**Product**
A desktop pen plotter that writes and draws on A4 paper with an ordinary pen.

**Who needs it, and why**
- Our customers are school and office suppliers who sell under their own names. Their users fill in forms, lesson plans and letters that must look written in ink.
- 2,000 a year.

**What it must do**
- Reach all of an A4 sheet, 297 x 210 mm.
- Take pens of 7 to 13 mm and up to 30 g, and press them on the paper with 1 to 2 N.
- Lift stroke 10 mm.
- Move at 200 mm/s, reached within 10 mm of travel.
- Return to a point within 0.2 mm.
- Find its own position across the sheet after power-up.
- Hold a single sheet without tape, and help the user to place it squarely.
- Leave a place for the seller's name.

**Limits**
- All rigid parts, over their whole travel, within 500 wide x 400 deep x 180 mm high. Pen and flexible cables are not counted.
- At most 4 kg without the adapter.
- Dry indoor desks, 10 to 35 °C, up to four hours a day.

**Must connect to**
- The sellers' stock adapter: 12 V, 3 A, plug 5.5 x 2.1 mm, centre positive. Rated draw 24 W.
- A computer, by USB.

**Cost**
- Works cost at most €110.
- At most €5,000 for tooling in total.

**Who makes it**
- A small workshop for sheet metal, machining and assembly. It has regular suppliers for castings, mouldings, extrusions, springs, printed parts, surface treatment, electronics and catalogue components.

The designer's answer:

## What the sheet and the pen demand

The pen must cover 297 x 210 mm, with a few millimetres more for homing. Reaching 200 mm/s in 10 mm means 0.2² / (2 x 0.01) = 2 m/s². I estimate 1.3 kg moving along y (front to rear) and 0.6 kg along x, so the drives need 2.6 N and 1.2 N plus friction. Forces are small. The hard target is 0.2 mm, because play in short guides grows over a long reach.

## Moving the pen over still paper

| Layout | At the brief's limits | Verdict |
|---|---|---|
| Sheet on a moving table | Even a table only 210 mm deep, moving 210 mm, sweeps 420 mm; the limit is 400 | Out |
| Arm from one rail | On wheels 53 apart, 0.05 mm of play becomes 0.05 x 340 / 53 = 0.32 mm at the tip | Out |
| Beam on two rails | Both ends are guided | Chosen |

The beam is a 20 x 20 V-slot profile, 381.8 long. With I about 6,700 mm⁴, 6 N at mid-span bends it 6 x 382³ / (48 x 69,000 x 6,700) = 0.02 mm. The same profile, 300 long, makes both side rails, 360 apart. Its slots guide the wheels, house the belts and take the nuts, so one extrusion does three jobs.

Ground guides on both axes would be stiffer, but need flat seats and cost more. Small acetal V-wheels run directly on the profile. Each end has two wheels on top, 53 apart, and one below on an eccentric. Two lower wheels at the same pitch would hit the feet: at the front stop the foremost would reach y = 47 - 26.5 - 7.6 = 12.9, and the foot extends to 23. Shims of 0.1 to 1 mm match the wheels to the rails' gauge.

## Keeping the beam square

One motor on one side would let the far end lag: 0.05 x 360 / 53 = 0.34 mm. A cross shaft in the motors' line, 64.5 above the table, would strike the paper holders, which reach 68. So each end has its own stepper, and both share one step signal.

A screw of 8 mm lead would turn at 1,500 rpm at full speed. A 20-tooth GT2 pulley moves 40 mm a turn and needs 300 rpm. At sixteenth steps that is 40 / 3,200 = 0.0125 mm.

| Axis | Needed | Available |
|---|---|---|
| Y | 2.6 N plus friction | 2 x 15 N running |
| X | 1.2 N plus friction | 15 N running |
| Pen lift | 2 N | 0.06 N m / 15 mm = 4.0 N |

The 15 N follows from 0.1 N m on a 6.37 mm pitch radius. The Y belts are clamped to hold 80 N, against a 25 N peak. Crimps hold the X belt outside the end plates, and its motor slides 1.5 mm each way to tension it.

## Pressing lightly, lifting quickly

A pen driven rigidly down would press harder wherever the bed stands high. Here a crank only lifts. Its roller raises a slide by the folded top edge and leaves it when the pen lands; weight and a light spring then press the pen. The spring's rate is 79,000 x 0.3⁴ / (8 x 3.7³ x 30) = 0.05 N/mm, so 1 mm of unevenness changes the force by only 0.05 N. The slide runs on a miniature profile guide 50 long, the one place where a ground guide earns its price.

A pen that landed at the slide's lowest point would leave its weight on the slide's stop. So the user sets each pen at the homing corner, with the slide at its lowest and the tip on the bare bed beside the mat. Mat and paper stand 1.1 mm higher, and there the pen presses. A 13 mm crank would raise the slide 10 mm and the tip only 8.9; one of 15 mm raises them 12 and 10.9, and passes the lift motor's screw heads by 0.9. Each bed is checked to be flat within 0.7 mm, so the pen also reaches its hollows.

The holder has a 90° vee opposite its thumb screw, which squares any pen from 7 to 13 mm.

## Holding and placing the sheet

Magnets hold paper anywhere on a steel bed, which rules out aluminium and plastic. The bed is 1.5 mm sheet folded down on four sides, and also ties the rails together. A 1 mm mat carries a 300 x 205 scale, engraved and filled flush so that the pen meets no groove. A blank nameplate takes the seller's name.

## Made without moulds

€5,000 won't pay for die-casting or moulding tools for these pieces. Laser cutting, folding and sawing need only programs and simple drill jigs.

| Pieces | Material | Process and what it asks |
|---|---|---|
| Bed, controller cover | DC01, 1.5 and 1 | Laser, fold, powder coat; open corners |
| Rails, beam | 6063-T6 V-slot | Sawn, anodised; beam ends tapped |
| End and carriage plates | 5052-H32, 3 | Laser; precise holes drilled in a jig |
| Head plate | 5052-H32, 4 | Laser, tapped, powder coat |
| Pen slide | DC01, 2 | Laser, two folds, tapped |
| Head bracket | 6063-T6 angle | Sawn, drilled, tapped |
| Pen holder, crank | 6061-T6 | Milled; too chunky for sheet |
| Pen spring | Spring steel | Coiled |
| Mat; nameplate | PET; 5052-H32 | Laser, engraved |
| Controller board | FR4 | Etched and populated |

Motors, pulleys, belts, wheels, guide, switches, feet, magnets and paper clip are bought.

## Power and wires

The controller hangs below vents in the bed. The drivers are set to 0.7 A, against the 1 A they bear without a fan. One switch cuts all drives. An 8 mm loom leaves the rear through a clamping bush and loops to the left end plate; a 6 mm loom goes on to the head. The right motor's lead runs in the beam's top slot. Open loops cost less than drag chains, but stand up.

## Putting it together

The bed gets its standoffs, clip and mat, then the rails slide on over their nuts. The gantry is built apart with the harness laid in it, rolled on and adjusted with the eccentrics. Belts, feet, stop screws and rail caps follow, then controller and cover. For service, the cover comes off with four screws and the power switch's plug, and a wheel with its axle screw.

## Check against the brief

| Target | Verdict |
|---|---|
| Whole A4 sheet | Missed where a magnet stands on the sheet and close round it, where the pen's body would strike it; the travel, 303 x 217.5 mm, covers all the rest |
| Pens 7 to 13 mm, 30 g | Met: the bore is 13.5 wide, the screw's tip reaches 0.9 mm past the face of a 7 mm pen, and the lift gives 4.0 N against 2 N |
| 1 to 2 N on the paper | To be tested; estimate 1.3 to 1.8 N |
| Lift stroke 10 mm | Met: the slide rises 12 mm and the pen's tip 12 - 1.1 = 10.9 mm; where the bed stands 0.7 mm high and the crank is 7° out, 10.9 - 0.7 - 0.1 = 10.1 mm |
| 200 mm/s within 10 mm | Met on force; to be tested running |
| Return within 0.2 mm | To be tested |
| Finds its position | Met: a switch on each of X and Y, which trips 0.8 to 0.9 mm before the stop |
| Holds and squares a sheet | Met with magnets and scale: at a friction of 0.2 the magnets grip with 4 x 12 x 0.2 = 9.6 N, and the pen drags with less than 2 N |
| Seller's name | Met: a blank plate, 57 x 21 mm |
| 500 x 400 x 180 mm | Met: 448 x 349 x 162 mm over all travel |
| 4 kg | Met on estimates: 3.2 kg from machines of this size, about 3.5 kg from the parts' volumes; to be weighed |
| Adapter, 24 W | The model doesn't show the jack's size and polarity, to be checked on the circuit; about 1.8 A x 12 V = 22 W, to be tested |
| USB | Met: the board's Nano has the socket, and the cover is notched for the plug |
| Indoor duty | Wheel and belt life to be tested, and the drivers' heat under the cover at 35 °C |
| 2,000 a year | Not shown; the workshop's hours for each machine must be worked out |
| €110 works cost | Not costed; served by V-wheels, one shared profile and catalogue parts |
| €5,000 tooling | Not costed; served by having no moulds or dies |

Trade-offs I accept, except the first, which stays open:
- The magnets stand 27 mm high on the sheet. A 10 mm lift doesn't clear them, so text and travel must go round them. The plotting program, which isn't in the model yet, must halt with the pen clear while the user shifts the magnets one at a time to places that it names, then draw what they blocked; whether the sheet stays put is to be tested. The buyer must be asked whether drawing in stages will do; if not, the magnets must give way to a hold that leaves the sheet's face free.
- The clip's lip ends nearly 5 mm left of the scale's zero. It holds only paper that overhangs there.
- The vee moves the pen's axis 4.2 mm in y between a 7 and a 13 mm pen, so zero must be reset.
- The steppers have no encoders: lost steps go unnoticed until the next homing.
- The lift has no switch and is turned blind against a pin. The crank stands upright to lift, where the possible 7° error changes the height by 15 x (1 - cos 7°) = 0.1 mm.
- The cables arch to about 230 mm and reach some 130 mm behind the base with the gantry at the rear.
- The nameplate covers the front ends of four vents by up to 1.5 mm.

design.py (build123d, millimetres) builds the pieces and their assembly, and ends with product, the parts list, where each made piece names the folder of its shop programs. Its other words: bodies: what moves as one, the first standing still; joins: how the copies of a body hold; joints: a tree, each at 0 in the pose drawn; holds_by: the pair that keeps a setting, or hand, or load; stops: copies that meet at the end of a range; couples: gears, screws, belts and cables; followers: pushed along until they touch; springs: their two ends; cables: drawn only; order: each copy with the way it comes from, and how far; show: about six seconds of the product at work; comes_out: pulls right out; along: threaded on before the wire is fixed; yearly: how many are made in a year; spec: the ratings, loads, sizes and flows of such a product; drives: what moves each axis; tools: tool points with their payload. Part 1 of 3:

FILE: design.py
"""Desktop pen plotter for A4: a belt-driven gantry on V-slot rails over a steel bed, with a stepper pen lift."""

import math

from build123d import *


# V-slot profile 20 x 20, slot 6; the slot's levels count from the profile's axis
PROFILE = 20
PROFILE_R = 1.5
VEE_W = 9.2
SLOT_W = 6.2
LIP_LEVEL = 8.2
CHAMBER_W = 11
FLOOR_LEVEL = 3.9
CORE_D = 4.2  # tap size of M5
NUT_W, NUT_L, NUT_T, NUT_RIB = 10, 6, 2.6, 1.4  # slide-in slot nut M4, thin enough for a belt to pass under it

# Holes
M3_CLEAR, M4_CLEAR, M5_CLEAR = 3.4, 4.5, 5.2
M3_SINK = 6.8

# Base
FOOT_H, FOOT_TOP_D, FOOT_SOLE_D = 20, 21, 17
FOOT_BORE, FOOT_HOLE, FOOT_SEAT = 9, 4.3, 3.5
FOOT_WASHER_D, FOOT_WASHER_T = 14, 1.5  # buried in the rubber, which it clamps to the rail
FOOT_INSET = 12.5
RAIL_L = 300
RAIL_X = 180
RAIL_Z = FOOT_H + PROFILE / 2
CAP_T = 2
CAP_PEG_D, CAP_PEG_L, CAP_PEG_BORE = 4.5, 8, 1.8
CAP_BARB_D, CAP_BARB_L, CAP_BARB_ZS = 4.9, 1.5, (-2.5, -5)
CAP_KEY_W, CAP_KEY_T, CAP_KEY_L = 6, 1.4, 3
DEPTH = RAIL_L + 2 * CAP_T
BED_W = 2 * RAIL_X - PROFILE
BED_Z = FOOT_H + PROFILE
BED_T = BED_R = 1.5
BED_FOLD = 10
BED_SIDE = 17
BED_SCREW_YS = (30, 152, 274)
VENT_X, VENT_Y, VENT_W, VENT_L, VENT_PITCH, VENT_COUNT = -94, 286, 2, 20, 3.75, 15
STANDOFF_Y, STANDOFF_PITCH, STANDOFF_D = 274, (68, 42), 4.2
STANDOFF_L = 25
LOOM_X, LOOM_Z, LOOM_TAB_W, LOOM_TAB_H = -158, 23, 18, 28  # the base loom leaves level, under the X drive, through a tab of the rear fold
BUSH_HOLE, BUSH_FLATS, BUSH_HEAD, BUSH_HEAD_T, BUSH_TAIL = 14, 12.6, 17, 7.2, 10.8  # split strain relief bush; every plug passes its hole
ARROW_X, ARROW_Y, ARROW_L, ARROW_W, ARROW_HEAD = -138, 224, 15, 1.6, 5
NAMEPLATE_X, NAMEPLATE_Y, NAMEPLATE_W, NAMEPLATE_H, NAMEPLATE_T, NAMEPLATE_R, NAMEPLATE_RIM, RIM_DEPTH = -137.5, 267, 57, 21, 1.5, 2.5, 1.5, 0.3
MAT_X, MAT_Y, SCALE_W, SCALE_H = -137, 4, 300, 205
MAT_H, MAT_RIM = 210, 1  # a plain margin carries the last 5 mm of an A4 sheet
MAT_T = 1  # the scale is engraved in a self-adhesive sheet and filled flush, so that the paper lies on a smooth face
SQUARE, TICK_L, HALF_TICK_L, LINE_W, LINE_DEPTH = 10, 3, 4, 0.3, 0.25
PAWN_D, PAWN_BASE_H, PAWN_NECK_D, PAWN_NECK_Z, PAWN_BALL_D, PAWN_H = 19, 7.5, 5.4, 14.5, 10, 27
MAGNET_D, MAGNET_T, MAGNET_SEAT = 15, 3, 15.1
PAWN_PLACES = ((-119, 15), (150, 16), (-119, 186), (150, 191))

# Paper clip
CLIP_X, CLIP_Y, CLIP_W, CLIP_L = -153, 110, 28, 100
CLIP_T, CLIP_R = 0.8, 1.2
CLIP_RIVET_X, CLIP_RIVET_PITCH, CLIP_RIVET_HOLE = 2, 90, 3.1
CLIP_PIN_D, CLIP_PIN_HEAD_D, CLIP_PIN_HEAD_H, CLIP_EYE = 3, 4.6, 1, 3.2
CLIP_PIN_Z = 5  # above the clip's floor
CLIP_EAR_W, CLIP_EAR_SPAN, CLIP_LANCE_GAP = 8, 80, 1
CLIP_EAR_ROOT = CLIP_EAR_SPAN / 2 + CLIP_R
CLIP_LANCE_L = CLIP_T + CLIP_PIN_Z + CLIP_EAR_W / 2 + CLIP_LANCE_GAP
JAW_SPAN = CLIP_EAR_SPAN - 2 * CLIP_T - 0.6
JAW_TILT = 10
JAW_FRONT, JAW_BACK = 12, 13.5
JAW_WINDOW = (-8.5, 4, 66)  # from x, to x, length
JAW_PAD_W, JAW_PAD_END, JAW_PAD_DROP = 8, 50, 5
COIL_WIRE, COIL_R, COIL_TURNS, COIL_PITCH, COIL_LEG = 1, 2.3, 16, 1.2, 11
JAW_RISE = COIL_R + COIL_WIRE / 2  # the jaw's underside above the pin

# Controller and its cover
BOARD_X, BOARD_Y, BOARD_W, BOARD_H, BOARD_T, BOARD_R, BOARD_HOLE = -97, 270, 108, 60, 1.6, 2, 3.2
BOARD_Z = BED_Z - STANDOFF_L - BOARD_T
BOARD_TOP = BOARD_Z + BOARD_T
PILLAR_L, PILLAR_THREAD = 5, 3.5
USB_X, JACK_X, ROCKER_X, ROCKER_Z = -141, -49, -28, 20
SOCKET_Y = 244.5
MOTOR_SOCKET_XS = (-119, -102.5, -86, -69.5)  # Y left, Y right, X, Z
HOME_SOCKET_XS = (-144.5, -134.5)
POWER_SOCKET = (-52, 270)
XH_PITCH, XH_FLOOR, XH_TOP = 2.5, 1.05, 8.8  # JST XH plugs, above the board
COVER_T = COVER_R = 1
COVER_LEFT, COVER_RIGHT, COVER_FRONT, COVER_REAR = -167, -10, 236, 301.8
COVER_Z = BOARD_Z - PILLAR_L - COVER_T
COVER_H, COVER_LEFT_H = 29, 17  # the left wall ends under the screws of the bed
USB_NOTCH, JACK_NOTCH, NOTCH_Z = 13, 11, 15  # open to the wall's top, so that the cover drops past both sockets and the loom's bush
ROCKER_CUT = (19.2, 13)

# Mini V-wheel on two MR105 bearings
WHEEL_D, WHEEL_W, WHEEL_CROWN = 15.2, 8.8, 5.8
BEARING_D, BEARING_W = 10, 4
WHEEL_RIB_D, WHEEL_HUB_D, WHEEL_LEAD_IN = 8.8, 6.4, 0.3
WHEEL_RIB_W = WHEEL_W - 2 * BEARING_W
SHIM_D, SHIM_T = 8, 0.5  # on the gantry, chosen from 0.1 to 1 so that the wheels match the rails' gauge as folded
WHEEL_PRELOAD = 0.05  # the eccentrics press the tyres into the vee
AXLE_LEVEL = PROFILE / 2 + WHEEL_D / 2 - (VEE_W - WHEEL_CROWN) / 2 - WHEEL_PRELOAD
AXLE_HOLE = 5.1
SPACER_D, SPACER_L, SPACER_CHAMFER = 8, 6, 0.2
ECCENTRIC, ECCENTRIC_AF, ECCENTRIC_HOLE, SPIGOT_D, SPIGOT_L, NOSE_L = 0.5, 9, 7.2, 7.1, 2.5, 1
STAND_OFF = WHEEL_W / 2 + SHIM_T + SPACER_L  # from a wheel's middle to its plate
PLATE_T = 3

# NEMA 17 steppers, GT2 pulleys and belts
MOTOR_S, MOTOR_PITCH, MOTOR_PILOT, MOTOR_CAP, MOTOR_SHAFT_D = 42.3, 31, 22, 8, 5
DRIVE_MOTOR_L, DRIVE_SHAFT_L = 30, 24
LIFT_MOTOR_L, LIFT_SHAFT_L = 23, 20
PILOT_HOLE = MOTOR_PILOT + 0.4
PULLEY_TEETH, PULLEY_OD, PULLEY_D, PULLEY_HUB, PULLEY_FACE = 20, 12.22, 16, 5.5, 7  # set flush with the shaft's end, the pulley lines up with the slot
PULLEY_LEVEL = 34.5  # from the profile's axis
BELT_PITCH, BELT_W, BELT_BACK, BELT_TOOTH = 2, 6, 0.63, 0.75
BELT_LEVEL = AXLE_LEVEL - WHEEL_D / 2 - BELT_BACK / 2
PINCH_LEVEL = FLOOR_LEVEL + BELT_TOOTH + BELT_BACK
PINCHED_BELT = PINCH_LEVEL - BELT_BACK / 2
CLAMP_INSET = NUT_L / 2
BELT_TAILS = (29, 20)
CRIMP_L, CRIMP_WALL = 6, 1.2  # brass sleeves on the X belt, which bear on the end plates from outside
TAKE_UP = 1.5  # the X motor slides so far each way, to tension its belt
BELT_MIDDLE = BELT_LEVEL - BELT_TOOTH / 2

# Gantry
GANTRY_Y = 220
Y_WHEEL_PITCH = 53  # a third wheel runs under the rail, on an eccentric
BEAM_Z = 91
PLATE_X = RAIL_X + STAND_OFF
BEAM_L = 2 * PLATE_X
BEAM_THREAD = 12
KEY_D, KEY_L, KEY_AT, KEY_HOLE, KEY_DEPTH = 2.5, 12, 7.75, 2.6, 10  # spring pin that keeps the beam from twisting
FRONT_EDGE, REAR_EDGE = -18, 22  # of an end plate, where it meets the stop screws
END_PLATE = ((-12, 119), (-12, 100), (-21, 91), (-21, 57), (-32.5, 52), (-32.5, 40), (FRONT_EDGE, 36), (FRONT_EDGE, 22), (-8, 6), (REAR_EDGE, 6), (REAR_EDGE, 36), (32.5, 40), (32.5, 52), (21, 57), (21, 91))
RIGHT_TOP = ((12, 100), (12, 119))
LEFT_TOP = ((47, 94), (47, 112), (12, 119))  # an ear for the looms' ties
END_PLATE_R = 4
BELT_SLOT = (3, 7)
LEAD_WINDOW, SLEEVE_D, LEAD_LEVEL = (6, 17), 5, 8.1  # the right motor's lead passes both end plates with its plug on
STRIP_L, STRIP_T, STRIP_BARB = 356, 0.6, 0.4  # covers the right motor's lead in the beam's top slot
TIE_HOLE, TIE_T, TIE_W = 3.2, 0.8, 2.5
HEAD_LOOM_Y, BASE_LOOM_Y, LOOM_TIE_ZS = 19, 37, (107, 100)  # on the left plate's outer face
BASE_LOOM_D, HEAD_LOOM_D, LEAD_D, WIRE_D = 8, 6, 3, 1.2  # 20, 10 and 4 loose wires in braid, which fill 45, 40 and 64 per cent
Y_MIN, Y_MAX = 47, 264.5  # a 10 mm pen runs from 1.5 to 219
STOP_D, STOP_L, Y_STRIKER_L = 4, 10, 16  # set screws in the rails' outer slots; the rear left one also works the Y switch

# Carriage
HEAD_X = 48
X_WHEEL_PITCH = 60
CARRIAGE_W, CARRIAGE_L, CARRIAGE_R = 74, 46, 6
NOTCH_PLAY, NOTCH_R = 1, 1.5  # the head hangs in a notch between the front wheels
CARRIAGE_Z = BEAM_Z + STAND_OFF
CARRIAGE_TOP = CARRIAGE_Z + PLATE_T
STRIKER_Y, STRIKER_Z, STRIKER_OUT = 8.5, 106, 4  # the head of a screw in the left plate stops the carriage and works the X switch
X_MIN, X_MAX = STRIKER_OUT + CARRIAGE_W / 2 - PLATE_X, PLATE_X - (X_WHEEL_PITCH + WHEEL_D) / 2  # the pen runs from -141 to 162
BRACKET_LEG, BRACKET_T, BRACKET_SCREW_X, BRACKET_SCREW_Y = 25, 3, 12, 13

# Home switches, 12.8 x 6.5 x 5.8 with a long lever
SWITCH_T, SWITCH_PITCH, SWITCH_PLUNGER_X, TERMINAL_PITCH = 5.8, 6.5, -1.5, 5.08
LEVER_X, LEVER_Y, LEVER_L, LEVER_W, LEVER_T = -5.4, 5.3, 20, 3.2, 0.3
LEVER_FREE, LEVER_AT_STOP, LEVER_HOME = 12.5, 2.5, 2  # degrees; it trips at 5, which is 0.8 mm before the stop, and once home it springs by 2 mm more
LEVER_ARM = 18  # from the Y lever's hinge to its striker
LEVER_SLOPE = math.radians(LEVER_AT_STOP)
X_SWITCH_X, X_SWITCH_Y = LEVER_Y + LEVER_L * math.sin(LEVER_SLOPE) + LEVER_T / 2 - CARRIAGE_W / 2, -5
Y_SWITCH_Y, Y_SWITCH_Z = REAR_EDGE - LEVER_Y - LEVER_ARM * math.tan(LEVER_SLOPE) - LEVER_T / 2, RAIL_Z - LEVER_ARM - LEVER_X

# Pen head; heights count from the table
HEAD_Y = GANTRY_Y - 20  # the head plate's rear face
HEAD_T = 4
HEAD_FRONT = HEAD_Y - HEAD_T
HEAD_W, HEAD_BOTTOM, HEAD_TOP, HEAD_R = 43, 75, 155, 2.5
TAB_W, TAB_BOTTOM = 13.5, 125.5
HEAD_TIE_X, HEAD_TIE_PITCH, HEAD_TIE_ZS = -27, 7, (150.5, 132.5)
HEAD_SCREW_X, HEAD_SCREW_ZS = 18, (100, 91)
LIFT_Z = 134.5
GUIDE_Z, GUIDE_L, GUIDE_H, GUIDE_PITCH, BLOCK_PITCH = 99.5, 50, 10, 20, (15, 10)  # MGN9C guide
GUIDE_W, GUIDE_MIDDLE = 9, HEAD_BOTTOM + GUIDE_L / 2
SLIDE_Y = HEAD_FRONT - GUIDE_H  # the slide's rear face
SLIDE_W, SLIDE_BOTTOM, SLIDE_TOP, SLIDE_T, SLIDE_R = 31, 78.5, 152.5, 2, 1.5
SLIDE_FOLD = 9.8
SLIDE_SLOT_W, SLIDE_SLOT_L = 8, 24
SLIDE_HOLE_D, SLIDE_HOLE_Z, SLIDE_HOLE_XS = 2.5, 82.5, (-8.5, -2.5)
LUG_X, LUG_Z, LUG_W, LUG_RELIEF = -14, 116.5, 6, 1.5
LUG_EYE, LUG_EYE_DEPTH = 1.5, 7.3
STROKE = (SLIDE_SLOT_L - MOTOR_SHAFT_D) / 2
CRANK_R, CRANK_HUB_D, CRANK_HUB_L, CRANK_END_D, CRANK_ARM_T, CRANK_BOSS_D, CRANK_BOSS_H, CRANK_GAP = 15, 11, 6, 6.4, 3.5, 5.4, 0.5, 0.5
CRANK_BORE = MOTOR_SHAFT_D + 0.02
CRANK_TAPER = math.degrees(math.asin((CRANK_HUB_D - CRANK_END_D) / 2 / CRANK_R))
ROLLER_D, ROLLER_W = 7, 3  # bearing 683
CRANK_ANGLE = math.degrees(math.asin((SLIDE_TOP - SLIDE_T - LIFT_Z - ROLLER_D / 2) / CRANK_R))
CRANK_STOP_X, CRANK_STOP_Z, CRANK_STOP_L, CRANK_STOP_OUT = CRANK_R, LIFT_Z - 6.5, 6, 3  # a spring pin
POST_X, POST_Z, POST_L, POST_OUT = -15.5, 80.5, 10, 7
SPRING_D, SPRING_WIRE, SPRING_COILS, SPRING_FREE = 4, 0.3, 30, 16
PEN_X, PEN_Z, PEN_BORE, PEN_OUT = 8.5, 98.5, 13.5, 12
VEE_ROOT_R = 3.2  # the bore runs out into a 90 degree vee opposite the screw, which squares the pen
HOLDER_W, HOLDER_H, HOLDER_DEPTH = 18, 17, 24
TANG_T, TANG_TOP, TANG_CORNER = 3, 121.5, 4
HOLDER_SCREW_ZS = (115.5, 83.5)
HOLDER_RECESS = (7, 2.5)  # over the heads of the slide's screws
KNOB_D, KNOB_H, KNOB_SHANK, KNOB_CHAMFER = 12, 5, 14, 0.6
KNOB_RELIEF_D, KNOB_RELIEF_L = 3, 1.5

STANDOFFS = [(VENT_X + i * STANDOFF_PITCH[0] / 2, STANDOFF_Y + j * STANDOFF_PITCH[1] / 2) for i in (-1, 1) for j in (-1, 1)]
SPRING_FOOT = Vector(POST_X, SLIDE_Y + LUG_EYE_DEPTH - SLIDE_T, POST_Z + 1.55)
SPRING_HEAD = Vector(LUG_X + SLIDE_T / 2, SPRING_FOOT.Y, LUG_Z - LUG_W / 2 - 0.15)
SPRING_L = round((SPRING_HEAD - SPRING_FOOT).length, 1)
UP = (Align.CENTER, Align.CENTER, Align.MIN)
DOWN = (Align.CENTER, Align.CENTER, Align.MAX)


def sind(angle):
    return math.sin(math.radians(angle))


def cosd(angle):
    return math.cos(math.radians(angle))


def fold(start, out, toward, width, length, t, r):
    """A right-angled flange. Its bend begins at start, on the sheet's outer face, runs on along out and turns toward the inside; length is measured outside."""
    plane = Plane(start, x_dir=out, z_dir=Vector(out).cross(Vector(toward)))
    with BuildPart() as flange:
        with BuildSketch(plane):
            with BuildLine():
                RadiusArc((0, 0), (r + t, r + t), -(r + t))
                Polyline((r + t, r + t), (r + t, length), (r, length), (r, r + t))
                RadiusArc((r, r + t), (0, t), r)
                Line((0, t), (0, 0))
            make_face()
        extrude(amount=width / 2, both=True)
    return flange.part


def ring(bore, outside, length):
    with BuildPart() as part:
        Cylinder(outside / 2, length, align=UP)
        Hole(bore / 2)
    return part.part


# ---------------------------------------------------------------- base


def slot_outline():
    """One slot of the profile, the one that opens to +y, from its right lip to its left."""
    top, w = PROFILE / 2, SLOT_W / 2
    half = [(VEE_W / 2, top), (w, top - VEE_W / 2 + w), (w, LIP_LEVEL), (CHAMBER_W / 2, LIP_LEVEL), (CHAMBER_W / 2, FLOOR_LEVEL + CHAMBER_W / 2 - w), (w, FLOOR_LEVEL)]
    return half + [(-x, y) for x, y in reversed(half)]


def profile(length):
    with BuildPart() as bar:
        with BuildSketch():
            RectangleRounded(PROFILE, PROFILE, PROFILE_R)
            with PolarLocations(0, 4):
                Polygon(*reversed(slot_outline()), align=None, mode=Mode.SUBTRACT)
            Circle(CORE_D / 2, mode=Mode.SUBTRACT)
        extrude(amount=length / 2, both=True)
    return bar.part


def make_side_rail():
    return profile(RAIL_L)


def make_rail_cap():
    with BuildPart() as cap:
        with BuildSketch():
            RectangleRounded(PROFILE, PROFILE, PROFILE_R)
        extrude(amount=CAP_T)
        chamfer(cap.edges().group_by(Axis.Z)[-1], 0.4)
        Cylinder(CAP_PEG_D / 2, CAP_PEG_L, align=DOWN)
        chamfer(cap.edges().group_by(Axis.Z)[0], 0.5)
        with Locations(*[(0, 0, z) for z in CAP_BARB_ZS]):  # soft barbs, which the rail's core squeezes
            Cone(CAP_PEG_D / 2, CAP_BARB_D / 2, CAP_BARB_L, align=DOWN)
        Cylinder(CAP_PEG_BORE / 2, CAP_PEG_L, align=DOWN, mode=Mode.SUBTRACT)
        with Locations((0, -LIP_LEVEL - 0.2, 0)):  # key between the lips of the bottom slot
            Box(CAP_KEY_W, CAP_KEY_T, CAP_KEY_L, align=DOWN)
    return cap.part


def make_foot():
    with BuildPart() as foot:
        Cone(FOOT_SOLE_D / 2, FOOT_TOP_D / 2, FOOT_H, align=UP)
        fillet(foot.edges().group_by(Axis.Z)[0], 1.2)
        Hole(FOOT_HOLE / 2)
        Cone(FOOT_BORE / 2 + 0.5, FOOT_BORE / 2, FOOT_H - FOOT_SEAT, align=UP, mode=Mode.SUBTRACT)
        with Locations((0, 0, FOOT_H - FOOT_SEAT)):
            Cylinder(FOOT_WASHER_D / 2, FOOT_WASHER_T, align=UP, mode=Mode.SUBTRACT)
    return foot.part


def bed_cutouts():
    """All that is cut through the bed's top."""
    with BuildSketch() as cuts:
        with Locations((VENT_X, VENT_Y)):
            with GridLocations(VENT_PITCH, 0, VENT_COUNT, 1):
                SlotOverall(VENT_L, VENT_W, rotation=90)
        with Locations(*STANDOFFS):
            Circle(STANDOFF_D / 2)
        with Locations((CLIP_X + CLIP_RIVET_X, CLIP_Y)):
            with GridLocations(0, CLIP_RIVET_PITCH, 1, 2):
                Circle(CLIP_RIVET_HOLE / 2)
        with Locations((ARROW_X, ARROW_Y)):  # the arrows of the two axes
            w, neck, h = ARROW_W / 2, ARROW_L - ARROW_HEAD, ARROW_HEAD / 2
            arm = [(neck, -w), (neck, -h), (ARROW_L, 0), (neck, h), (neck, w)]
            Polygon((-w, -w), *arm, (w, w), *[(y, x) for x, y in reversed(arm)], align=None)
    return cuts.sketch


def bush_hole():
    with BuildSketch() as hole:
        Circle(BUSH_HOLE / 2)
        Rectangle(BUSH_FLATS, BUSH_HOLE, mode=Mode.INTERSECT)
    return hole.sketch


def make_bed():
    edge = BED_T + BED_R
    with BuildPart() as bed:
        with BuildSketch():
            with Locations((0, DEPTH / 2)):
                Rectangle(BED_W - 2 * edge, DEPTH - 2 * edge)
            add(bed_cutouts(), mode=Mode.SUBTRACT)
        extrude(amount=-BED_T)
        for side in (-1, 1):
            add(fold((0, DEPTH / 2 + side * (DEPTH / 2 - edge), 0), (0, side, 0), (0, 0, -1), BED_W - 2 * edge, BED_FOLD, BED_T, BED_R))
            add(fold((side * (BED_W / 2 - edge), DEPTH / 2, 0), (side, 0, 0), (0, 0, -1), DEPTH - 2 * edge, BED_SIDE, BED_T, BED_R))
        with BuildSketch(Plane.XZ.offset(-DEPTH)):
            with Locations((LOOM_X, -BED_FOLD)):
                Rectangle(LOOM_TAB_W, LOOM_TAB_H - BED_FOLD, align=(Align.CENTER, Align.MAX))
            with Locations((LOOM_X, LOOM_Z - BED_Z)):
                add(bush_hole(), mode=Mode.SUBTRACT)
        extrude(amount=BED_T)
        with BuildSketch(Plane.YZ):
            with Locations(*[(y, RAIL_Z - BED_Z) for y in BED_SCREW_YS]):
                Circle(M4_CLEAR / 2)
        extrude(amount=BED_W, both=True, mode=Mode.SUBTRACT)
    return bed.part


def tick(n):
    """The length of the tick at n millimetres."""
    return TICK_L if n % 5 else HALF_TICK_L


def tick_places(size):
    return [n for n in range(SQUARE // 2, size - SQUARE // 2 + 1) if n % SQUARE]


def scale_cell(x0, y0):
    """What stands between the lines of one square: the ticks reach into those along the scale's edge."""
    x1, y1, w = x0 + SQUARE, min(y0 + SQUARE, SCALE_H), LINE_W / 2
    comb = lambda on_edge, low, high, size: [(n + side, out) for n in tick_places(size) if on_edge and low < n < high for side, out in ((-w, w), (-w, tick(n) + w), (w, tick(n) + w), (w, w))]
    front, rear = [comb(on_edge, x0, x1, SCALE_W) for on_edge in (y0 == 0, y1 == SCALE_H)]
    left, right = [comb(on_edge, y0, y1, SCALE_H) for on_edge in (x0 == 0, x1 == SCALE_W)]
    return Wire.make_polygon([(x0 + w, y0 + w), *[(n, out) for n, out in front], (x1 - w, y0 + w), *[(x1 - out, n) for n, out in right],
                              (x1 - w, y1 - w), *[(n, y1 - out) for n, out in reversed(rear)], (x0 + w, y1 - w), *[(out, n) for n, out in reversed(left)]])


def scale_lines():
    """The frame, the centimetre lines and the millimetre ticks, as one face."""
    w = LINE_W / 2
    frame = Wire.make_polygon([(-w, -w), (SCALE_W + w, -w), (SCALE_W + w, SCALE_H + w), (-w, SCALE_H + w)])
    return Face(frame, [scale_cell(x, y) for x in range(0, SCALE_W, SQUARE) for y in range(0, SCALE_H, SQUARE)])


def make_scale_fill():
    with BuildPart() as fill:
        extrude(scale_lines(), amount=LINE_DEPTH, dir=(0, 0, -1))
    return fill.part


def mat_outline():
    with BuildSketch() as outline:
        with Locations((-MAT_RIM, -MAT_RIM)):
            Rectangle(SCALE_W + 2 * MAT_RIM, MAT_H + 2 * MAT_RIM, align=Align.MIN)
    return outline.sketch


def make_mat():
    """Its top lies on z = 0, and the scale's zero at the origin."""
    with BuildPart() as mat:
        extrude(mat_outline(), amount=MAT_T, dir=(0, 0, -1))
        add(make_scale_fill(), mode=Mode.SUBTRACT)
    return mat.part


def make_nameplate():
    with BuildPart() as plate:
        with BuildSketch():
            RectangleRounded(NAMEPLATE_W, NAMEPLATE_H, NAMEPLATE_R)
        extrude(amount=NAMEPLATE_T)
        with BuildSketch(Plane.XY.offset(NAMEPLATE_T)):  # the line inside its rim
            for grow, mode in ((LINE_W / 2, Mode.ADD), (-LINE_W / 2, Mode.SUBTRACT)):
                inset = NAMEPLATE_RIM - grow
                RectangleRounded(NAMEPLATE_W - 2 * inset, NAMEPLATE_H - 2 * inset, NAMEPLATE_R - inset, mode=mode)
        extrude(amount=-RIM_DEPTH, mode=Mode.SUBTRACT)
    return plate.part


def pawn_outline():
    """Half the outline of a paper magnet, as (radius, height), from its sole to its crown."""
    r, neck, ball = PAWN_D / 2, PAWN_NECK_D / 2, PAWN_BALL_D / 2
    centre = PAWN_H - ball
    with BuildLine() as outline:
        under = (ball * sind(45), centre - ball * cosd(45))
        FilletPolyline((r, 0), (r, PAWN_BASE_H), (neck, PAWN_NECK_Z - 3), (neck, under[1] - under[0] + neck), under, radius=2)
        RadiusArc(under, (0, PAWN_H), -ball)
    return outline.line


def make_pawn():
    with BuildPart() as pawn:
        with BuildSketch(Plane.XZ):
            with BuildLine():
                add(pawn_outline())
                Polyline((0, PAWN_H), (0, 0), (PAWN_D / 2, 0))
            make_face()
        revolve(axis=Axis.Z)
        Cylinder(MAGNET_SEAT / 2, MAGNET_T, align=UP, mode=Mode.SUBTRACT)
    return pawn.part


# ---------------------------------------------------------------- paper clip


def clip_ear(start, out, toward, eye_at):
    """A round-ended ear with the pin's eye, eye_at from the sheet's outer face."""
    eye = Plane(Vector(start) + Vector(out) * CLIP_R + Vector(toward) * eye_at, x_dir=toward, z_dir=out)
    with BuildPart() as ear:
        add(fold(start, out, toward, CLIP_EAR_W, eye_at, CLIP_T, CLIP_R))
        with BuildSketch(eye):
            Circle(CLIP_EAR_W / 2)
            Rectangle(CLIP_EAR_W, CLIP_EAR_W, align=(Align.MIN, Align.CENTER), mode=Mode.INTERSECT)
        extrude(amount=CLIP_T)
        with BuildSketch(eye):
            Circle(CLIP_EYE / 2)
        extrude(amount=CLIP_T, mode=Mode.SUBTRACT)
    return ear.part


def clip_floor():
    with BuildSketch() as floor:
        RectangleRounded(CLIP_W, CLIP_L, 2)
        with Locations((CLIP_RIVET_X, 0)):
            with GridLocations(0, CLIP_RIVET_PITCH, 1, 2):
                Circle(CLIP_RIVET_HOLE / 2, mode=Mode.SUBTRACT)
        with GridLocations(0, 2 * CLIP_EAR_ROOT - CLIP_LANCE_L, 1, 2):  # the ears are lanced out of these windows
            Rectangle(CLIP_EAR_W + 2 * CLIP_LANCE_GAP, CLIP_LANCE_L, mode=Mode.SUBTRACT)
    return floor.sketch


def make_clip_base():
    with BuildPart() as base:
        extrude(clip_floor(), amount=CLIP_T, dir=(0, 0, 1))
        for side in (-1, 1):
            add(clip_ear((0, side * CLIP_EAR_ROOT, 0), (0, -side, 0), (0, 0, 1), CLIP_T + CLIP_PIN_Z))
    return base.part


def jaw_lip():
    """The lip's length, so that its edge lies on the clip's floor."""
    return JAW_RISE + CLIP_T + (CLIP_PIN_Z - JAW_FRONT * sind(JAW_TILT)) / cosd(JAW_TILT)


def jaw_top():
    edge = CLIP_T + CLIP_R
    with BuildSketch() as top:
        with Locations((-JAW_BACK, 0)):
            Rectangle(JAW_BACK + JAW_FRONT - edge, JAW_SPAN - 2 * edge, align=(Align.MIN, Align.CENTER))
            Rectangle(JAW_PAD_W, JAW_PAD_END - edge, align=(Align.MIN, Align.MAX))
        with Locations(((JAW_WINDOW[0] + JAW_WINDOW[1]) / 2, 0)):
            RectangleRounded(JAW_WINDOW[1] - JAW_WINDOW[0], JAW_WINDOW[2], 2, mode=Mode.SUBTRACT)
    return top.sketch


def make_clip_jaw():
    """Jaw and thumb lever in one pressing, about the pin."""
    edge, top = CLIP_T + CLIP_R, JAW_RISE + CLIP_T
    with BuildPart() as jaw:
        with BuildSketch(Plane.XY.offset(JAW_RISE)):
            add(jaw_top())
        extrude(amount=CLIP_T)
        add(fold((JAW_FRONT - edge, 0, top), (1, 0, 0), (0, 0, -1), JAW_SPAN - 2 * edge, jaw_lip(), CLIP_T, CLIP_R))
        add(fold((JAW_PAD_W / 2 - JAW_BACK, edge - JAW_PAD_END, top), (0, -1, 0), (0, 0, -1), JAW_PAD_W, JAW_PAD_DROP, CLIP_T, CLIP_R))
        for side in (-1, 1):
            add(clip_ear((0, side * (JAW_SPAN / 2 - edge), top), (0, side, 0), (0, 0, -1), top))
    return jaw.part


def jaw_opening():
    """The angle at which the thumb pad meets the clip's floor."""
    drop = JAW_PAD_DROP - JAW_RISE - CLIP_T
    return JAW_TILT + math.degrees(math.asin(CLIP_PIN_Z / math.hypot(JAW_BACK, drop)) - math.atan2(drop, JAW_BACK))


def make_clip_pin():
    with BuildPart() as pin:
        Cylinder(CLIP_PIN_D / 2, CLIP_EAR_SPAN)
        with Locations((0, 0, -(CLIP_EAR_SPAN + CLIP_PIN_HEAD_H) / 2), (0, 0, (CLIP_EAR_SPAN + CLIP_PIN_HEAD_H) / 2)):
            Cylinder(CLIP_PIN_HEAD_D / 2, CLIP_PIN_HEAD_H)
    return pin.part


def coil_slope():
    """The slope of the spring's lower leg, whose tip lies on the clip's floor."""
    return math.degrees(math.asin(CLIP_PIN_Z / math.hypot(COIL_LEG, JAW_RISE)) - math.atan2(JAW_RISE, COIL_LEG))


def coil_path():
    """Lower leg, coils and upper leg of the clip's torsion spring, about z."""
    sweep_angle = 360 * COIL_TURNS + 180 - JAW_TILT - coil_slope()
    height = COIL_PITCH * sweep_angle / 360
    coils = Helix(COIL_PITCH, height, COIL_R, center=(0, 0, -height / 2), mode=Mode.PRIVATE).rotate(Axis.Z, coil_slope() - 90)
    flat = lambda v: Vector(v.X, v.Y, 0).normalized() * COIL_LEG
    return coils @ 0 - flat(coils % 0), coils, coils @ 1 + flat(coils % 1), sweep_angle


def make_clip_spring():
    foot, coils, tip, _ = coil_path()
    with BuildPart() as spring:
        Cylinder(COIL_R + COIL_WIRE / 2, (coils @ 1).Z * 2 + COIL_WIRE)
        Hole(COIL_R - COIL_WIRE / 2)
        for root, end in ((coils @ 0, foot), (coils @ 1, tip)):
            with BuildSketch(Plane(root, z_dir=end - root)):
                Circle(COIL_WIRE / 2 - 0.01)
            extrude(amount=COIL_LEG)
    return spring.part


# ---------------------------------------------------------------- controller


def make_controller():
    with BuildPart() as board:
        with BuildSketch():
            RectangleRounded(BOARD_W, BOARD_H, BOARD_R)
            with Locations(*[(x - BOARD_X, y - BOARD_Y) for x, y in STANDOFFS]):
                Circle(BOARD_HOLE / 2, mode=Mode.SUBTRACT)
        extrude(amount=BOARD_T)
    return board.part


COVER_NOTCHES = ((COVER_LEFT, USB_X + USB_NOTCH / 2), (JACK_X - JACK_NOTCH / 2, JACK_X + JACK_NOTCH / 2))
COVER_WINDOWS = [((left + right) / 2, NOTCH_Z + COVER_H / 2, (right - left, COVER_H)) for left, right in COVER_NOTCHES] + [(ROCKER_X, ROCKER_Z, ROCKER_CUT)]


def make_controller_cover():
    edge = COVER_T + COVER_R
    x, y = (COVER_LEFT + COVER_RIGHT) / 2, (COVER_FRONT + COVER_REAR) / 2
    w, h = COVER_RIGHT - COVER_LEFT - 2 * edge, COVER_REAR - COVER_FRONT - 2 * edge
    with BuildPart() as cover:
        with BuildSketch():
            with Locations((x, y)):
                Rectangle(w, h)
            with Locations(*STANDOFFS):
                Circle(M3_CLEAR / 2, mode=Mode.SUBTRACT)
        extrude(amount=COVER_T)
        for side in (-1, 1):
            add(fold((x, y + side * h / 2, 0), (0, side, 0), (0, 0, 1), w, COVER_H, COVER_T, COVER_R))
            add(fold((x + side * w / 2, y, 0), (side, 0, 0), (0, 0, 1), h, COVER_H if side > 0 else COVER_LEFT_H, COVER_T, COVER_R))
        for at_x, at_z, (wide, high) in COVER_WINDOWS:
            with Locations((at_x, COVER_REAR, at_z - COVER_Z)):
                Box(wide, 2 * edge, high, mode=Mode.SUBTRACT)
    return cover.part


# ---------------------------------------------------------------- wheels


def make_wheel():
    r, side = WHEEL_D / 2, WHEEL_D / 2 - (WHEEL_W - WHEEL_CROWN) / 2
    with BuildPart() as wheel:
        with BuildSketch(Plane.XZ):
            half = [(WHEEL_RIB_D / 2, WHEEL_RIB_W / 2), (BEARING_D / 2, WHEEL_RIB_W / 2), (BEARING_D / 2, WHEEL_W / 2 - WHEEL_LEAD_IN), (BEARING_D / 2 + WHEEL_LEAD_IN, WHEEL_W / 2), (side, WHEEL_W / 2), (r, WHEEL_CROWN / 2)]
            Polygon(*[(x, -z) for x, z in half], *reversed(half), align=None)
        revolve(axis=Axis.Z)
    return wheel.part


def make_spacer():
    with BuildPart() as spacer:
        Cylinder(SPACER_D / 2, SPACER_L, align=UP)
        chamfer(spacer.edges().filter_by(GeomType.CIRCLE), SPACER_CHAMFER)
        Hole(AXLE_HOLE / 2)
    return spacer.part


def make_eccentric():
    with BuildPart() as eccentric:
        Cylinder(SPIGOT_D / 2, SPACER_L + SPIGOT_L, align=UP)
        chamfer(eccentric.edges().group_by(Axis.Z)[-1], SPACER_CHAMFER)
        with BuildSketch(Plane.XY.offset(NOSE_L)):
            RegularPolygon(ECCENTRIC_AF / 2, 6, major_radius=False)
        extrude(amount=SPACER_L - NOSE_L)
        with Locations((-ECCENTRIC, 0, 0)):
            Hole(AXLE_HOLE / 2)
    return eccentric.part


# ---------------------------------------------------------------- gantry

KEY_PLACE = (-KEY_AT, KEY_AT)  # in the beam's upper front corner


def make_beam():
    with BuildPart() as beam:
        add(profile(BEAM_L))
        for end in (-1, 1):
            with Locations(Plane((0, 0, end * BEAM_L / 2), z_dir=(0, 0, end))):
                Hole(2.5, BEAM_THREAD)  # M5
            with Locations(Plane((*KEY_PLACE, end * (BEAM_L / 2 - KEY_DEPTH)), z_dir=(0, 0, -end))):
                Cylinder(KEY_HOLE / 2, KEY_DEPTH, align=DOWN, mode=Mode.SUBTRACT)
                Cone(KEY_HOLE / 2, 0, 0.3 * KEY_HOLE, align=UP, mode=Mode.SUBTRACT)
    return beam.part


def motor_face(take_up=0):
    """Pilot and screw holes for a NEMA 17 flange, drawn out along y if the motor slides."""
    with BuildSketch() as face:
        for places, d in ((Locations((0, 0)), PILOT_HOLE), (GridLocations(MOTOR_PITCH, MOTOR_PITCH, 2, 2), M3_CLEAR)):
            with places:
                if take_up:
                    SlotCenterToCenter(2 * take_up, d, rotation=90)
                else:
                    Circle(d / 2)
    return face.sketch


def end_plate_blank(top, ties=()):
    with BuildSketch() as blank:
        Polygon(*END_PLATE, *top, align=None)
        fillet(blank.vertices(), END_PLATE_R)
        with Locations((0, RAIL_Z + PULLEY_LEVEL)):
            add(motor_face(), mode=Mode.SUBTRACT)
        with Locations((BELT_MIDDLE, BEAM_Z)):
            RectangleRounded(*BELT_SLOT, 0.4, mode=Mode.SUBTRACT)
        with Locations((0, BEAM_Z + LEAD_LEVEL - SLEEVE_D / 2)):
            RectangleRounded(*LEAD_WINDOW, 2, align=(Align.CENTER, Align.MIN), mode=Mode.SUBTRACT)
        for x, y, pitch in ties:
            with Locations((x - pitch / 2, y), (x + pitch / 2, y)):
                Circle(TIE_HOLE / 2, mode=Mode.SUBTRACT)
    return blank.sketch


# ties: x, y, pitch of their two holes
LEFT_TIES = [(y, z, d + 2 * TIE_T) for y, d in ((BASE_LOOM_Y, BASE_LOOM_D), (HEAD_LOOM_Y, HEAD_LOOM_D)) for z in LOOM_TIE_ZS]

# drilled after cutting: x, y, diameter
END_PLATE_AXLES = [(-Y_WHEEL_PITCH / 2, RAIL_Z + AXLE_LEVEL, AXLE_HOLE), (Y_WHEEL_PITCH / 2, RAIL_Z + AXLE_LEVEL, AXLE_HOLE), (ECCENTRIC, RAIL_Z - AXLE_LEVEL, ECCENTRIC_HOLE)]
END_PLATE_SEAT = [(0, BEAM_Z, M5_CLEAR), (KEY_PLACE[0], BEAM_Z + KEY_PLACE[1], KEY_D)]
LEFT_PLATE_THREADS = [(Y_SWITCH_Y, Y_SWITCH_Z + k * SWITCH_PITCH / 2, 2) for k in (-1, 1)] + [(STRIKER_Y, STRIKER_Z, 4)]


def plate(blank, holes, thickness=PLATE_T):
    with BuildPart() as part:
        extrude(blank, amount=thickness, dir=(0, 0, 1))
        for x, y, d in holes:
            with Locations((x, y)):
                Hole(d / 2)
    return part.part


def make_left_end_plate():
    return plate(end_plate_blank(LEFT_TOP, LEFT_TIES), END_PLATE_AXLES + END_PLATE_SEAT + LEFT_PLATE_THREADS)


def make_right_end_plate():
    return plate(end_plate_blank(RIGHT_TOP), END_PLATE_AXLES + END_PLATE_SEAT)


# ---------------------------------------------------------------- carriage and pen head


def carriage_blank():
    with BuildSketch() as blank:
        Rectangle(CARRIAGE_W, CARRIAGE_L)
        Rectangle(HEAD_W, PULLEY_LEVEL + TAKE_UP + HEAD_W / 2, align=(Align.CENTER, Align.MIN))  # the X motor's seat
        fillet(blank.vertices(), CARRIAGE_R)
        with Locations((0, HEAD_Y + BRACKET_T + NOTCH_PLAY - GANTRY_Y)):
            Rectangle(HEAD_W + 2 * NOTCH_PLAY, CARRIAGE_L, align=(Align.CENTER, Align.MAX), mode=Mode.SUBTRACT)
        fillet(blank.vertices(Select.LAST), NOTCH_R)
        with Locations((0, PULLEY_LEVEL)):
            add(motor_face(TAKE_UP), mode=Mode.SUBTRACT)
    return blank.sketch


CARRIAGE_ECCENTRICS = [(k * (X_WHEEL_PITCH / 2 - ECCENTRIC), AXLE_LEVEL, ECCENTRIC_HOLE) for k in (-1, 1)]
CARRIAGE_THREADS = [hole for k in (-1, 1) for hole in ((k * X_WHEEL_PITCH / 2, -AXLE_LEVEL, 5), (k * BRACKET_SCREW_X, HEAD_Y + BRACKET_SCREW_Y - GANTRY_Y, 3), (X_SWITCH_X, X_SWITCH_Y + k * SWITCH_PITCH / 2, 2))]


def make_carriage_plate():
    return plate(carriage_blank(), CARRIAGE_ECCENTRICS + CARRIAGE_THREADS)


BRACKET_THREADS = [(k * HEAD_SCREW_X, CARRIAGE_TOP + BRACKET_T - z) for k in (-1, 1) for z in HEAD_SCREW_ZS]
BRACKET_HOLES = [(k * BRACKET_SCREW_X, BRACKET_SCREW_Y) for k in (-1, 1)]


def make_head_bracket():
    """A length of angle 25 x 25 x 3, with its heel on the x axis."""
    with BuildPart() as bracket:
        Box(HEAD_W, BRACKET_LEG, BRACKET_T, align=(Align.CENTER, Align.MIN, Align.MIN))
        Box(HEAD_W, BRACKET_T, BRACKET_LEG, align=(Align.CENTER, Align.MIN, Align.MIN))
        with Locations(*BRACKET_THREADS):
            Hole(1.5)  # M3
        with Locations(Plane.XZ):
            with Locations(*BRACKET_HOLES):
                Hole(M3_CLEAR / 2)
    return bracket.part


def head_plate_blank():
    w = HEAD_W / 2
    with BuildSketch() as blank:
        Polygon((-w, HEAD_BOTTOM), (w, HEAD_BOTTOM), (w, HEAD_TOP), (-w - TAB_W, HEAD_TOP), (-w - TAB_W, TAB_BOTTOM), (-w, TAB_BOTTOM), align=None)
        fillet(blank.vertices(), HEAD_R)
        with Locations((0, LIFT_Z)):
            Circle(PILOT_HOLE / 2, mode=Mode.SUBTRACT)
    return blank.sketch


HEAD_PLATE_HOLES = [(k * HEAD_SCREW_X, z, M3_CLEAR) for k in (-1, 1) for z in HEAD_SCREW_ZS] + [(HEAD_TIE_X + k * HEAD_TIE_PITCH / 2, z, TIE_HOLE) for k in (-1, 1) for z in HEAD_TIE_ZS]
HEAD_PLATE_HOLES += [(i * MOTOR_PITCH / 2, LIFT_Z + j * MOTOR_PITCH / 2, M3_CLEAR) for i in (-1, 1) for j in (-1, 1)] + [(CRANK_STOP_X, CRANK_STOP_Z, KEY_D)]
HEAD_PLATE_THREADS = [(0, GUIDE_MIDDLE - GUIDE_PITCH, 3), (0, GUIDE_MIDDLE + GUIDE_PITCH, 3), (POST_X, POST_Z, 3)]


def make_head_plate():
    return plate(head_plate_blank(), HEAD_PLATE_HOLES + HEAD_PLATE_THREADS, HEAD_T)


SLIDE_THREADS = [(PEN_X, z) for z in HOLDER_SCREW_ZS] + [(-PEN_X, HOLDER_SCREW_ZS[0])]


def slide_face():
    """The flat of the slide between its two bends."""
    edge = SLIDE_T + SLIDE_R
    with BuildSketch() as face:
        with Locations((0, SLIDE_BOTTOM)):
            Rectangle(SLIDE_W, SLIDE_TOP - edge - SLIDE_BOTTOM, align=(Align.CENTER, Align.MIN))
        fillet(face.vertices().group_by(Axis.Y)[0], 2)
        with Locations((LUG_X + edge, LUG_Z)):
            Rectangle(SLIDE_W, LUG_W + 2 * LUG_RELIEF, align=(Align.MAX, Align.CENTER), mode=Mode.SUBTRACT)
        with Locations((0, LIFT_Z)):
            RectangleRounded(SLIDE_SLOT_W, SLIDE_SLOT_L, 3, mode=Mode.SUBTRACT)
        with Locations((0, GUIDE_Z)):
            with GridLocations(*BLOCK_PITCH, 2, 2):
                Circle(M3_CLEAR / 2, mode=Mode.SUBTRACT)
        with Locations(*[(x, SLIDE_HOLE_Z) for x in SLIDE_HOLE_XS]):
            Circle(SLIDE_HOLE_D / 2, mode=Mode.SUBTRACT)
    return face.sketch


def make_pen_slide():
    """Its front lies at z = 0 and its folds point to -z: the top one rides on the crank's roller, the lug holds the spring."""
    edge = SLIDE_T + SLIDE_R
    with BuildPart() as slide:
        extrude(slide_face(), amount=SLIDE_T, dir=(0, 0, -1))
        add(fold((0, SLIDE_TOP - edge, 0), (0, 1, 0), (0, 0, -1), SLIDE_W, SLIDE_FOLD, SLIDE_T, SLIDE_R))
        add(fold((LUG_X + edge, LUG_Z, 0), (-1, 0, 0), (0, 0, -1), LUG_W, SLIDE_FOLD, SLIDE_T, SLIDE_R))
        with Locations(*SLIDE_THREADS):
            Hole(1.5, SLIDE_T)  # M3
        with Locations(Plane((LUG_X, LUG_Z, -LUG_EYE_DEPTH), z_dir=(-1, 0, 0))):
            Hole(LUG_EYE / 2, SLIDE_T)
    return slide.part


TANG_BOTTOM = HOLDER_SCREW_ZS[1] - 4.5
HOLDER_RECESSES = [(BLOCK_PITCH[0] / 2 - PEN_X, GUIDE_Z - PEN_Z + k * BLOCK_PITCH[1] / 2) for k in (-1, 1)]


def tang_outline():
    with BuildSketch() as tang:
        with Locations((0, TANG_BOTTOM - PEN_Z)):
            Rectangle(HOLDER_W, TANG_TOP - TANG_BOTTOM, align=(Align.CENTER, Align.MIN))
        fillet(tang.vertices(), TANG_CORNER)
    return tang.sketch


def pen_seat():
    """The bore's outline about its centre; the vee points to -y."""
    r = PEN_BORE / 2
    with BuildSketch() as seat:
        with BuildLine():
            left, right = [(k * r * sind(45), -r * cosd(45)) for k in (-1, 1)]
            ThreePointArc(right, (0, r), left)
            FilletPolyline(left, (0, -r / cosd(45)), right, radius=VEE_ROOT_R)
        make_face()
    return seat.sketch


def make_pen_holder():
    """Its back lies on z = 0; the pen stands along y."""
    with BuildPart() as holder:
        extrude(tang_outline(), amount=TANG_T, dir=(0, 0, 1))
        Box(HOLDER_W, HOLDER_H, HOLDER_DEPTH, align=UP)
        with BuildSketch(Plane.XZ):
            with Locations((0, PEN_OUT)):
                add(pen_seat())
        extrude(amount=HOLDER_H / 2, both=True, mode=Mode.SUBTRACT)
        with Locations((0, 0, HOLDER_DEPTH)):
            Hole(2, HOLDER_DEPTH - PEN_OUT)  # M4
        with Locations(*[(0, z - PEN_Z, TANG_T) for z in HOLDER_SCREW_ZS]):
            CounterSinkHole(M3_CLEAR / 2, M3_SINK / 2, TANG_T, 90)  # ISO 10642
        with Locations(*HOLDER_RECESSES):
            Cylinder(HOLDER_RECESS[0] / 2, HOLDER_RECESS[1], align=UP, mode=Mode.SUBTRACT)
    return holder.part


def make_thumb_screw():
    with BuildPart() as screw:
        Cylinder(KNOB_D / 2, KNOB_H, align=UP)  # knurled
        chamfer(screw.edges().filter_by(GeomType.CIRCLE), KNOB_CHAMFER)
        Cylinder(KNOB_RELIEF_D / 2, KNOB_RELIEF_L, align=DOWN)
        with Locations((0, 0, -KNOB_RELIEF_L)):
            Cylinder(2, KNOB_SHANK - KNOB_RELIEF_L, align=DOWN)  # M4
        chamfer(screw.edges().group_by(Axis.Z)[0], 0.5)
    return screw.part


def crank_outline():
    hub, end, lean = CRANK_HUB_D / 2, CRANK_END_D / 2, CRANK_TAPER
    with BuildSketch() as outline:
        with BuildLine():
            a, b = (hub * sind(lean), hub * cosd(lean)), (CRANK_R + end * sind(lean), end * cosd(lean))
            ThreePointArc(a, (-hub, 0), (a[0], -a[1]))
            Line((a[0], -a[1]), (b[0], -b[1]))
            ThreePointArc((b[0], -b[1]), (CRANK_R + end, 0), b)
            Line(b, a)
        make_face()
    return outline.sketch


def make_crank():
    with BuildPart() as crank:
        extrude(crank_outline(), amount=CRANK_ARM_T, dir=(0, 0, 1))
        Cylinder(CRANK_HUB_D / 2, CRANK_HUB_L, align=UP)
        Hole(CRANK_BORE / 2)
        with Locations((CRANK_R, 0, 0)):
            Cylinder(CRANK_BOSS_D / 2, CRANK_ARM_T + CRANK_BOSS_H, align=UP)
            Hole(1.5)  # M3
        with Locations(Plane((-CRANK_HUB_D / 2, 0, CRANK_HUB_L / 2), z_dir=(-1, 0, 0))):
            Hole(1.5, CRANK_HUB_D / 2)  # M3, for the set screw on the shaft's flat
    return crank.part


def crank_home():
    """The angle above level at which the crank's round end meets its stop pin."""
    x, z, apart = CRANK_STOP_X, CRANK_STOP_Z - LIFT_Z, (CRANK_END_D + KEY_D) / 2
    return math.degrees(math.atan2(z, x) + math.acos((x ** 2 + z ** 2 + CRANK_R ** 2 - apart ** 2) / (2 * CRANK_R * math.hypot(x, z))))


def make_pen_spring():
    return ring(SPRING_D - 2 * SPRING_WIRE, SPRING_D, SPRING_L)


# ---------------------------------------------------------------- standard parts

KEY_AF = {2: 1.5, 3: 2.5, 4: 3, 5: 4}
BUTTON_KEY_AF = {3: 2, 5: 3}


def screw(d, length, head, key, socket):
    """head: its outline as (radius, height), from the shank outward and up."""
    top = head[-1][1]
    with BuildPart() as part:
        with BuildSketch(Plane.XZ):
            Polygon((0, -length), (0.38 * d, -length), (d / 2, 0.12 * d - length), *head, (0, top), align=None)
        revolve(axis=Axis.Z)
        with BuildSketch(Plane.XY.offset(top)):
            RegularPolygon(key / 2, 6, major_radius=False)
        extrude(amount=-socket, mode=Mode.SUBTRACT)
    return part.part


def make_cap_screw(d, length):
    r = {2: 3.8, 3: 5.5, 4: 7, 5: 8.5}[d] / 2
    return screw(d, length, [(d / 2, 0), (r, 0), (r, 0.9 * d), (0.9 * r, d)], KEY_AF[d], 0.55 * d)


def make_countersunk_screw(length):
    return screw(3, length, [(1.5, -1.86), (3.36, 0)], 2, 1.3)


def make_set_screw(d, length):
    return screw(d, length, [(d / 2, 0)], d / 2, 0.4 * d)

def make_button_screw(d, length):
    r, h = 0.95 * d, 0.55 * d
    with BuildPart() as part:
        with BuildSketch(Plane.XZ):
            with BuildLine():
                Polyline((0.4 * r, h), (0, h), (0, -length), (0.38 * d, -length), (d / 2, 0.12 * d - length), (d / 2, 0), (r, 0), (r, 0.15 * h))
                RadiusArc((r, 0.15 * h), (0.4 * r, h), -1.3 * r)
            make_face()
        revolve(axis=Axis.Z)
        with BuildSketch(Plane.XY.offset(h)):
            RegularPolygon(BUTTON_KEY_AF[d] / 2, 6, major_radius=False)
        extrude(amount=-0.6 * h, mode=Mode.SUBTRACT)
    return part.part


def make_nut(d, af, h, collar=0):
    with BuildPart() as nut:
        with BuildSketch():
            RegularPolygon(af / 2, 6, major_radius=False)
        extrude(amount=h)
        with BuildSketch(Plane.XZ):
            Polygon((0, 0), (af / 2, 0), (0.6 * af, 0.08 * af), (0.6 * af, h - 0.08 * af), (af / 2, h), (0, h), align=None)
        revolve(axis=Axis.Z, mode=Mode.INTERSECT)
        if collar:
            with Locations((0, 0, h)):
                Cone(0.47 * af, 0.4 * af, collar, align=UP)
        Hole(d / 2)
    return nut.part


def make_spring_pin(length):
    """ISO 8752, as it sits in its hole."""
    with BuildPart() as pin:
        Cylinder(KEY_D / 2, length, align=DOWN)
        chamfer(pin.edges().filter_by(GeomType.CIRCLE), 0.5, 0.25)
        Hole(KEY_D / 2 - 0.5)
        with Locations((0, -KEY_D / 2, 0)):
            Box(0.3, KEY_D, length, align=DOWN, mode=Mode.SUBTRACT)
    return pin.part


def make_standoff():
    # Self-clinching: its hexagon head, 4.8 x 0.9, is pressed flush into the sheet, which flows into the groove under it
    return ring(3, STANDOFF_D, STANDOFF_L)


def make_rivet():
    grip = BED_T + CLIP_T
    with BuildPart() as rivet:
        with BuildSketch(Plane.XZ):
            with BuildLine():
                RadiusArc((0, 1.8), (2.6, 0), 2.8)
                Polyline((2.6, 0), (1.5, 0), (1.5, -grip), (2.6, -grip))
                RadiusArc((2.6, -grip), (0, -grip - 1.8), 2.8)
                Line((0, -grip - 1.8), (0, 1.8))
            make_face()
        revolve(axis=Axis.Z)
    return rivet.part


def make_slot_nut():
    """Its shoulders lie on z = 0; the slot runs along x."""
    with BuildPart() as nut:
        Box(NUT_L, NUT_W, NUT_T, align=DOWN)
        chamfer(nut.edges().filter_by(Axis.X).group_by(Axis.Z)[0], 0.8)
        Box(NUT_L, SLOT_W - 0.3, NUT_RIB, align=UP)
        Hole(2)
    return nut.part


def make_pillar():
    with BuildPart() as pillar:
        with BuildSketch():
            RegularPolygon(2.75, 6, major_radius=False)
        extrude(amount=-PILLAR_L)
        Cylinder(1.5, 6, align=UP)
        with Locations((0, 0, -PILLAR_L)):
            Cylinder(1.5, PILLAR_THREAD, align=UP, mode=Mode.SUBTRACT)
    return pillar.part


def make_magnet():
    with BuildPart() as magnet:
        Cylinder(MAGNET_D / 2, MAGNET_T, align=UP)
        chamfer(magnet.edges().filter_by(GeomType.CIRCLE), 0.15)
    return magnet.part


def make_outer_ring(split, shoulder, outside, width):
    """The outer ring of a ball bearing, with its two sunk shields."""
    with BuildPart() as part:
        Cylinder(outside / 2, width, align=UP)
        chamfer(part.edges().filter_by(GeomType.CIRCLE), 0.15)
        Hole(split / 2 + 0.01)
        with Locations((0, 0, 0), (0, 0, width)):
            Cylinder(shoulder / 2, 0.6, mode=Mode.SUBTRACT)
    return part.part


def make_bush():
    """Drawn shut: its head seats on z = 0, and its tail snaps behind the sheet."""
    with BuildPart() as bush:
        Cylinder(BUSH_HOLE / 2 - 0.1, BED_T + 0.1, align=DOWN)
        with Locations((0, 0, -BUSH_TAIL)):
            Cone(BUSH_HOLE / 2 - 0.9, BUSH_HOLE / 2 + 0.5, BUSH_TAIL - BED_T - 0.1, align=UP)
        Box(BUSH_FLATS - 0.2, BUSH_HEAD, BUSH_TAIL, align=DOWN, mode=Mode.INTERSECT)
        with BuildSketch():
            Circle(BUSH_HEAD / 2)
            Rectangle(BUSH_FLATS + 2.4, BUSH_HEAD, mode=Mode.INTERSECT)
        extrude(amount=BUSH_HEAD_T)
        fillet(bush.edges().group_by(Axis.Z)[-1], 0.8)
        Hole(BASE_LOOM_D / 2)
        Box(0.3, BUSH_HEAD, BUSH_TAIL, align=DOWN, mode=Mode.SUBTRACT)  # between its two halves
    return bush.part


def make_belt_crimp():
    """Drawn shut on the belt, which runs along z."""
    thick = BELT_BACK + BELT_TOOTH
    with BuildPart() as crimp:
        with BuildSketch():
            RectangleRounded(thick + 2 * CRIMP_WALL, BELT_W + 2 * CRIMP_WALL, 0.8)
            Rectangle(thick, BELT_W, mode=Mode.SUBTRACT)
        extrude(amount=CRIMP_L)
    return crimp.part


def make_tie(pitch, bundle, sheet=PLATE_T):
    """A cable tie through two holes of a plate (y from -sheet to 0) and round the bundle that lies on it."""
    with BuildPart() as tie:
        with BuildSketch() as band:
            with Locations((0, -sheet - TIE_T)):
                Rectangle(pitch + TIE_T, sheet + bundle + 2 * TIE_T, align=(Align.CENTER, Align.MIN))
            fillet(band.vertices().group_by(Axis.Y)[-1], bundle / 2 + TIE_T - 0.2)
            fillet(band.vertices().group_by(Axis.Y)[0], TIE_T + 0.2)
            offset(amount=-TIE_T, mode=Mode.SUBTRACT)
        extrude(amount=TIE_W / 2, both=True)
        with Locations((pitch / 2, 1.8, 0)):  # its ratchet head
            Box(3, 3.2, 4, align=(Align.MIN, Align.CENTER, Align.CENTER))
    return tie.part


def make_slot_strip():
    """It lies in the vee of the slot that opens to +y, and its legs snap under the lips."""
    w, seat = SLOT_W / 2, PROFILE / 2 - (VEE_W - SLOT_W) / 2
    half = [(w + STRIP_T, seat + STRIP_T), (w, seat), (w, LIP_LEVEL), (w + STRIP_BARB, LIP_LEVEL), (w - 0.2, LIP_LEVEL - 1.6), (w - STRIP_T, LIP_LEVEL - 1.6), (w - STRIP_T, seat)]
    with BuildPart() as strip:
        with BuildSketch():
            Polygon(*reversed(half), *[(-x, y) for x, y in half], align=None)
        extrude(amount=STRIP_L / 2, both=True)
    return strip.part


# ---------------------------------------------------------------- bought units

STACK_BORE, ROTOR_D, POLE_W, MOTOR_BEARING_D, MOTOR_BEARING_W = 36, 22, 4, 16, 5  # inside of the steppers
SOCKET_OUT = MOTOR_S / 2 + 6


def motor_outline(corner):
    with BuildSketch() as outline:
        Rectangle(MOTOR_S, MOTOR_S)
        chamfer(outline.vertices(), corner)
    return outline.sketch


def motor_bearing_levels(length):
    return (0.5 - MOTOR_BEARING_W, 1 - length)


def make_motor_caps(length):
    """Both end caps; the flange lies on z = 0 and the keyed PH socket points to -y."""
    with BuildPart() as caps:
        for top in (0, MOTOR_CAP - length):
            with BuildSketch(Plane.XY.offset(top)):
                add(motor_outline(4.5))
            extrude(amount=-MOTOR_CAP)
        Cylinder(MOTOR_PILOT / 2, 2, align=UP)
        with Locations((0, 0, -length / 2)):
            Cylinder(STACK_BORE / 2, length - 2 * MOTOR_CAP + 6, mode=Mode.SUBTRACT)
            Cylinder(MOTOR_BEARING_D / 2, length - 2, mode=Mode.SUBTRACT)
        with Locations((0, 0, motor_bearing_levels(length)[0])):
            Cylinder(MOTOR_BEARING_D / 2, MOTOR_BEARING_W, align=UP, mode=Mode.SUBTRACT)
        Hole(4)
        with GridLocations(MOTOR_PITCH, MOTOR_PITCH, 2, 2):
            Hole(1.5, 4.5)  # M3
        with Locations((0, 0, -length)):
            with GridLocations(MOTOR_PITCH, MOTOR_PITCH, 2, 2):
                Cylinder(2.8, 1.2, align=UP, mode=Mode.SUBTRACT)
        with Locations((0, -SOCKET_OUT, MOTOR_CAP / 2 - length)):
            Box(16, 6, 6.5, align=(Align.CENTER, Align.MIN, Align.CENTER))
            Box(13.9, 5, 4.6, align=(Align.CENTER, Align.MIN, Align.CENTER), mode=Mode.SUBTRACT)
    return caps.part


def make_motor_stator(length):
    with BuildPart() as stator:
        with BuildSketch(Plane.XY.offset(-MOTOR_CAP)):
            add(motor_outline(7.5))
            Circle(STACK_BORE / 2, mode=Mode.SUBTRACT)
            with PolarLocations(15, 8):
                Rectangle(7, POLE_W)
            with PolarLocations(11.3, 8):  # pole shoes
                Rectangle(2.6, 7)
            Circle(ROTOR_D / 2 + 0.1, mode=Mode.SUBTRACT)
        extrude(amount=2 * MOTOR_CAP - length)
    return stator.part
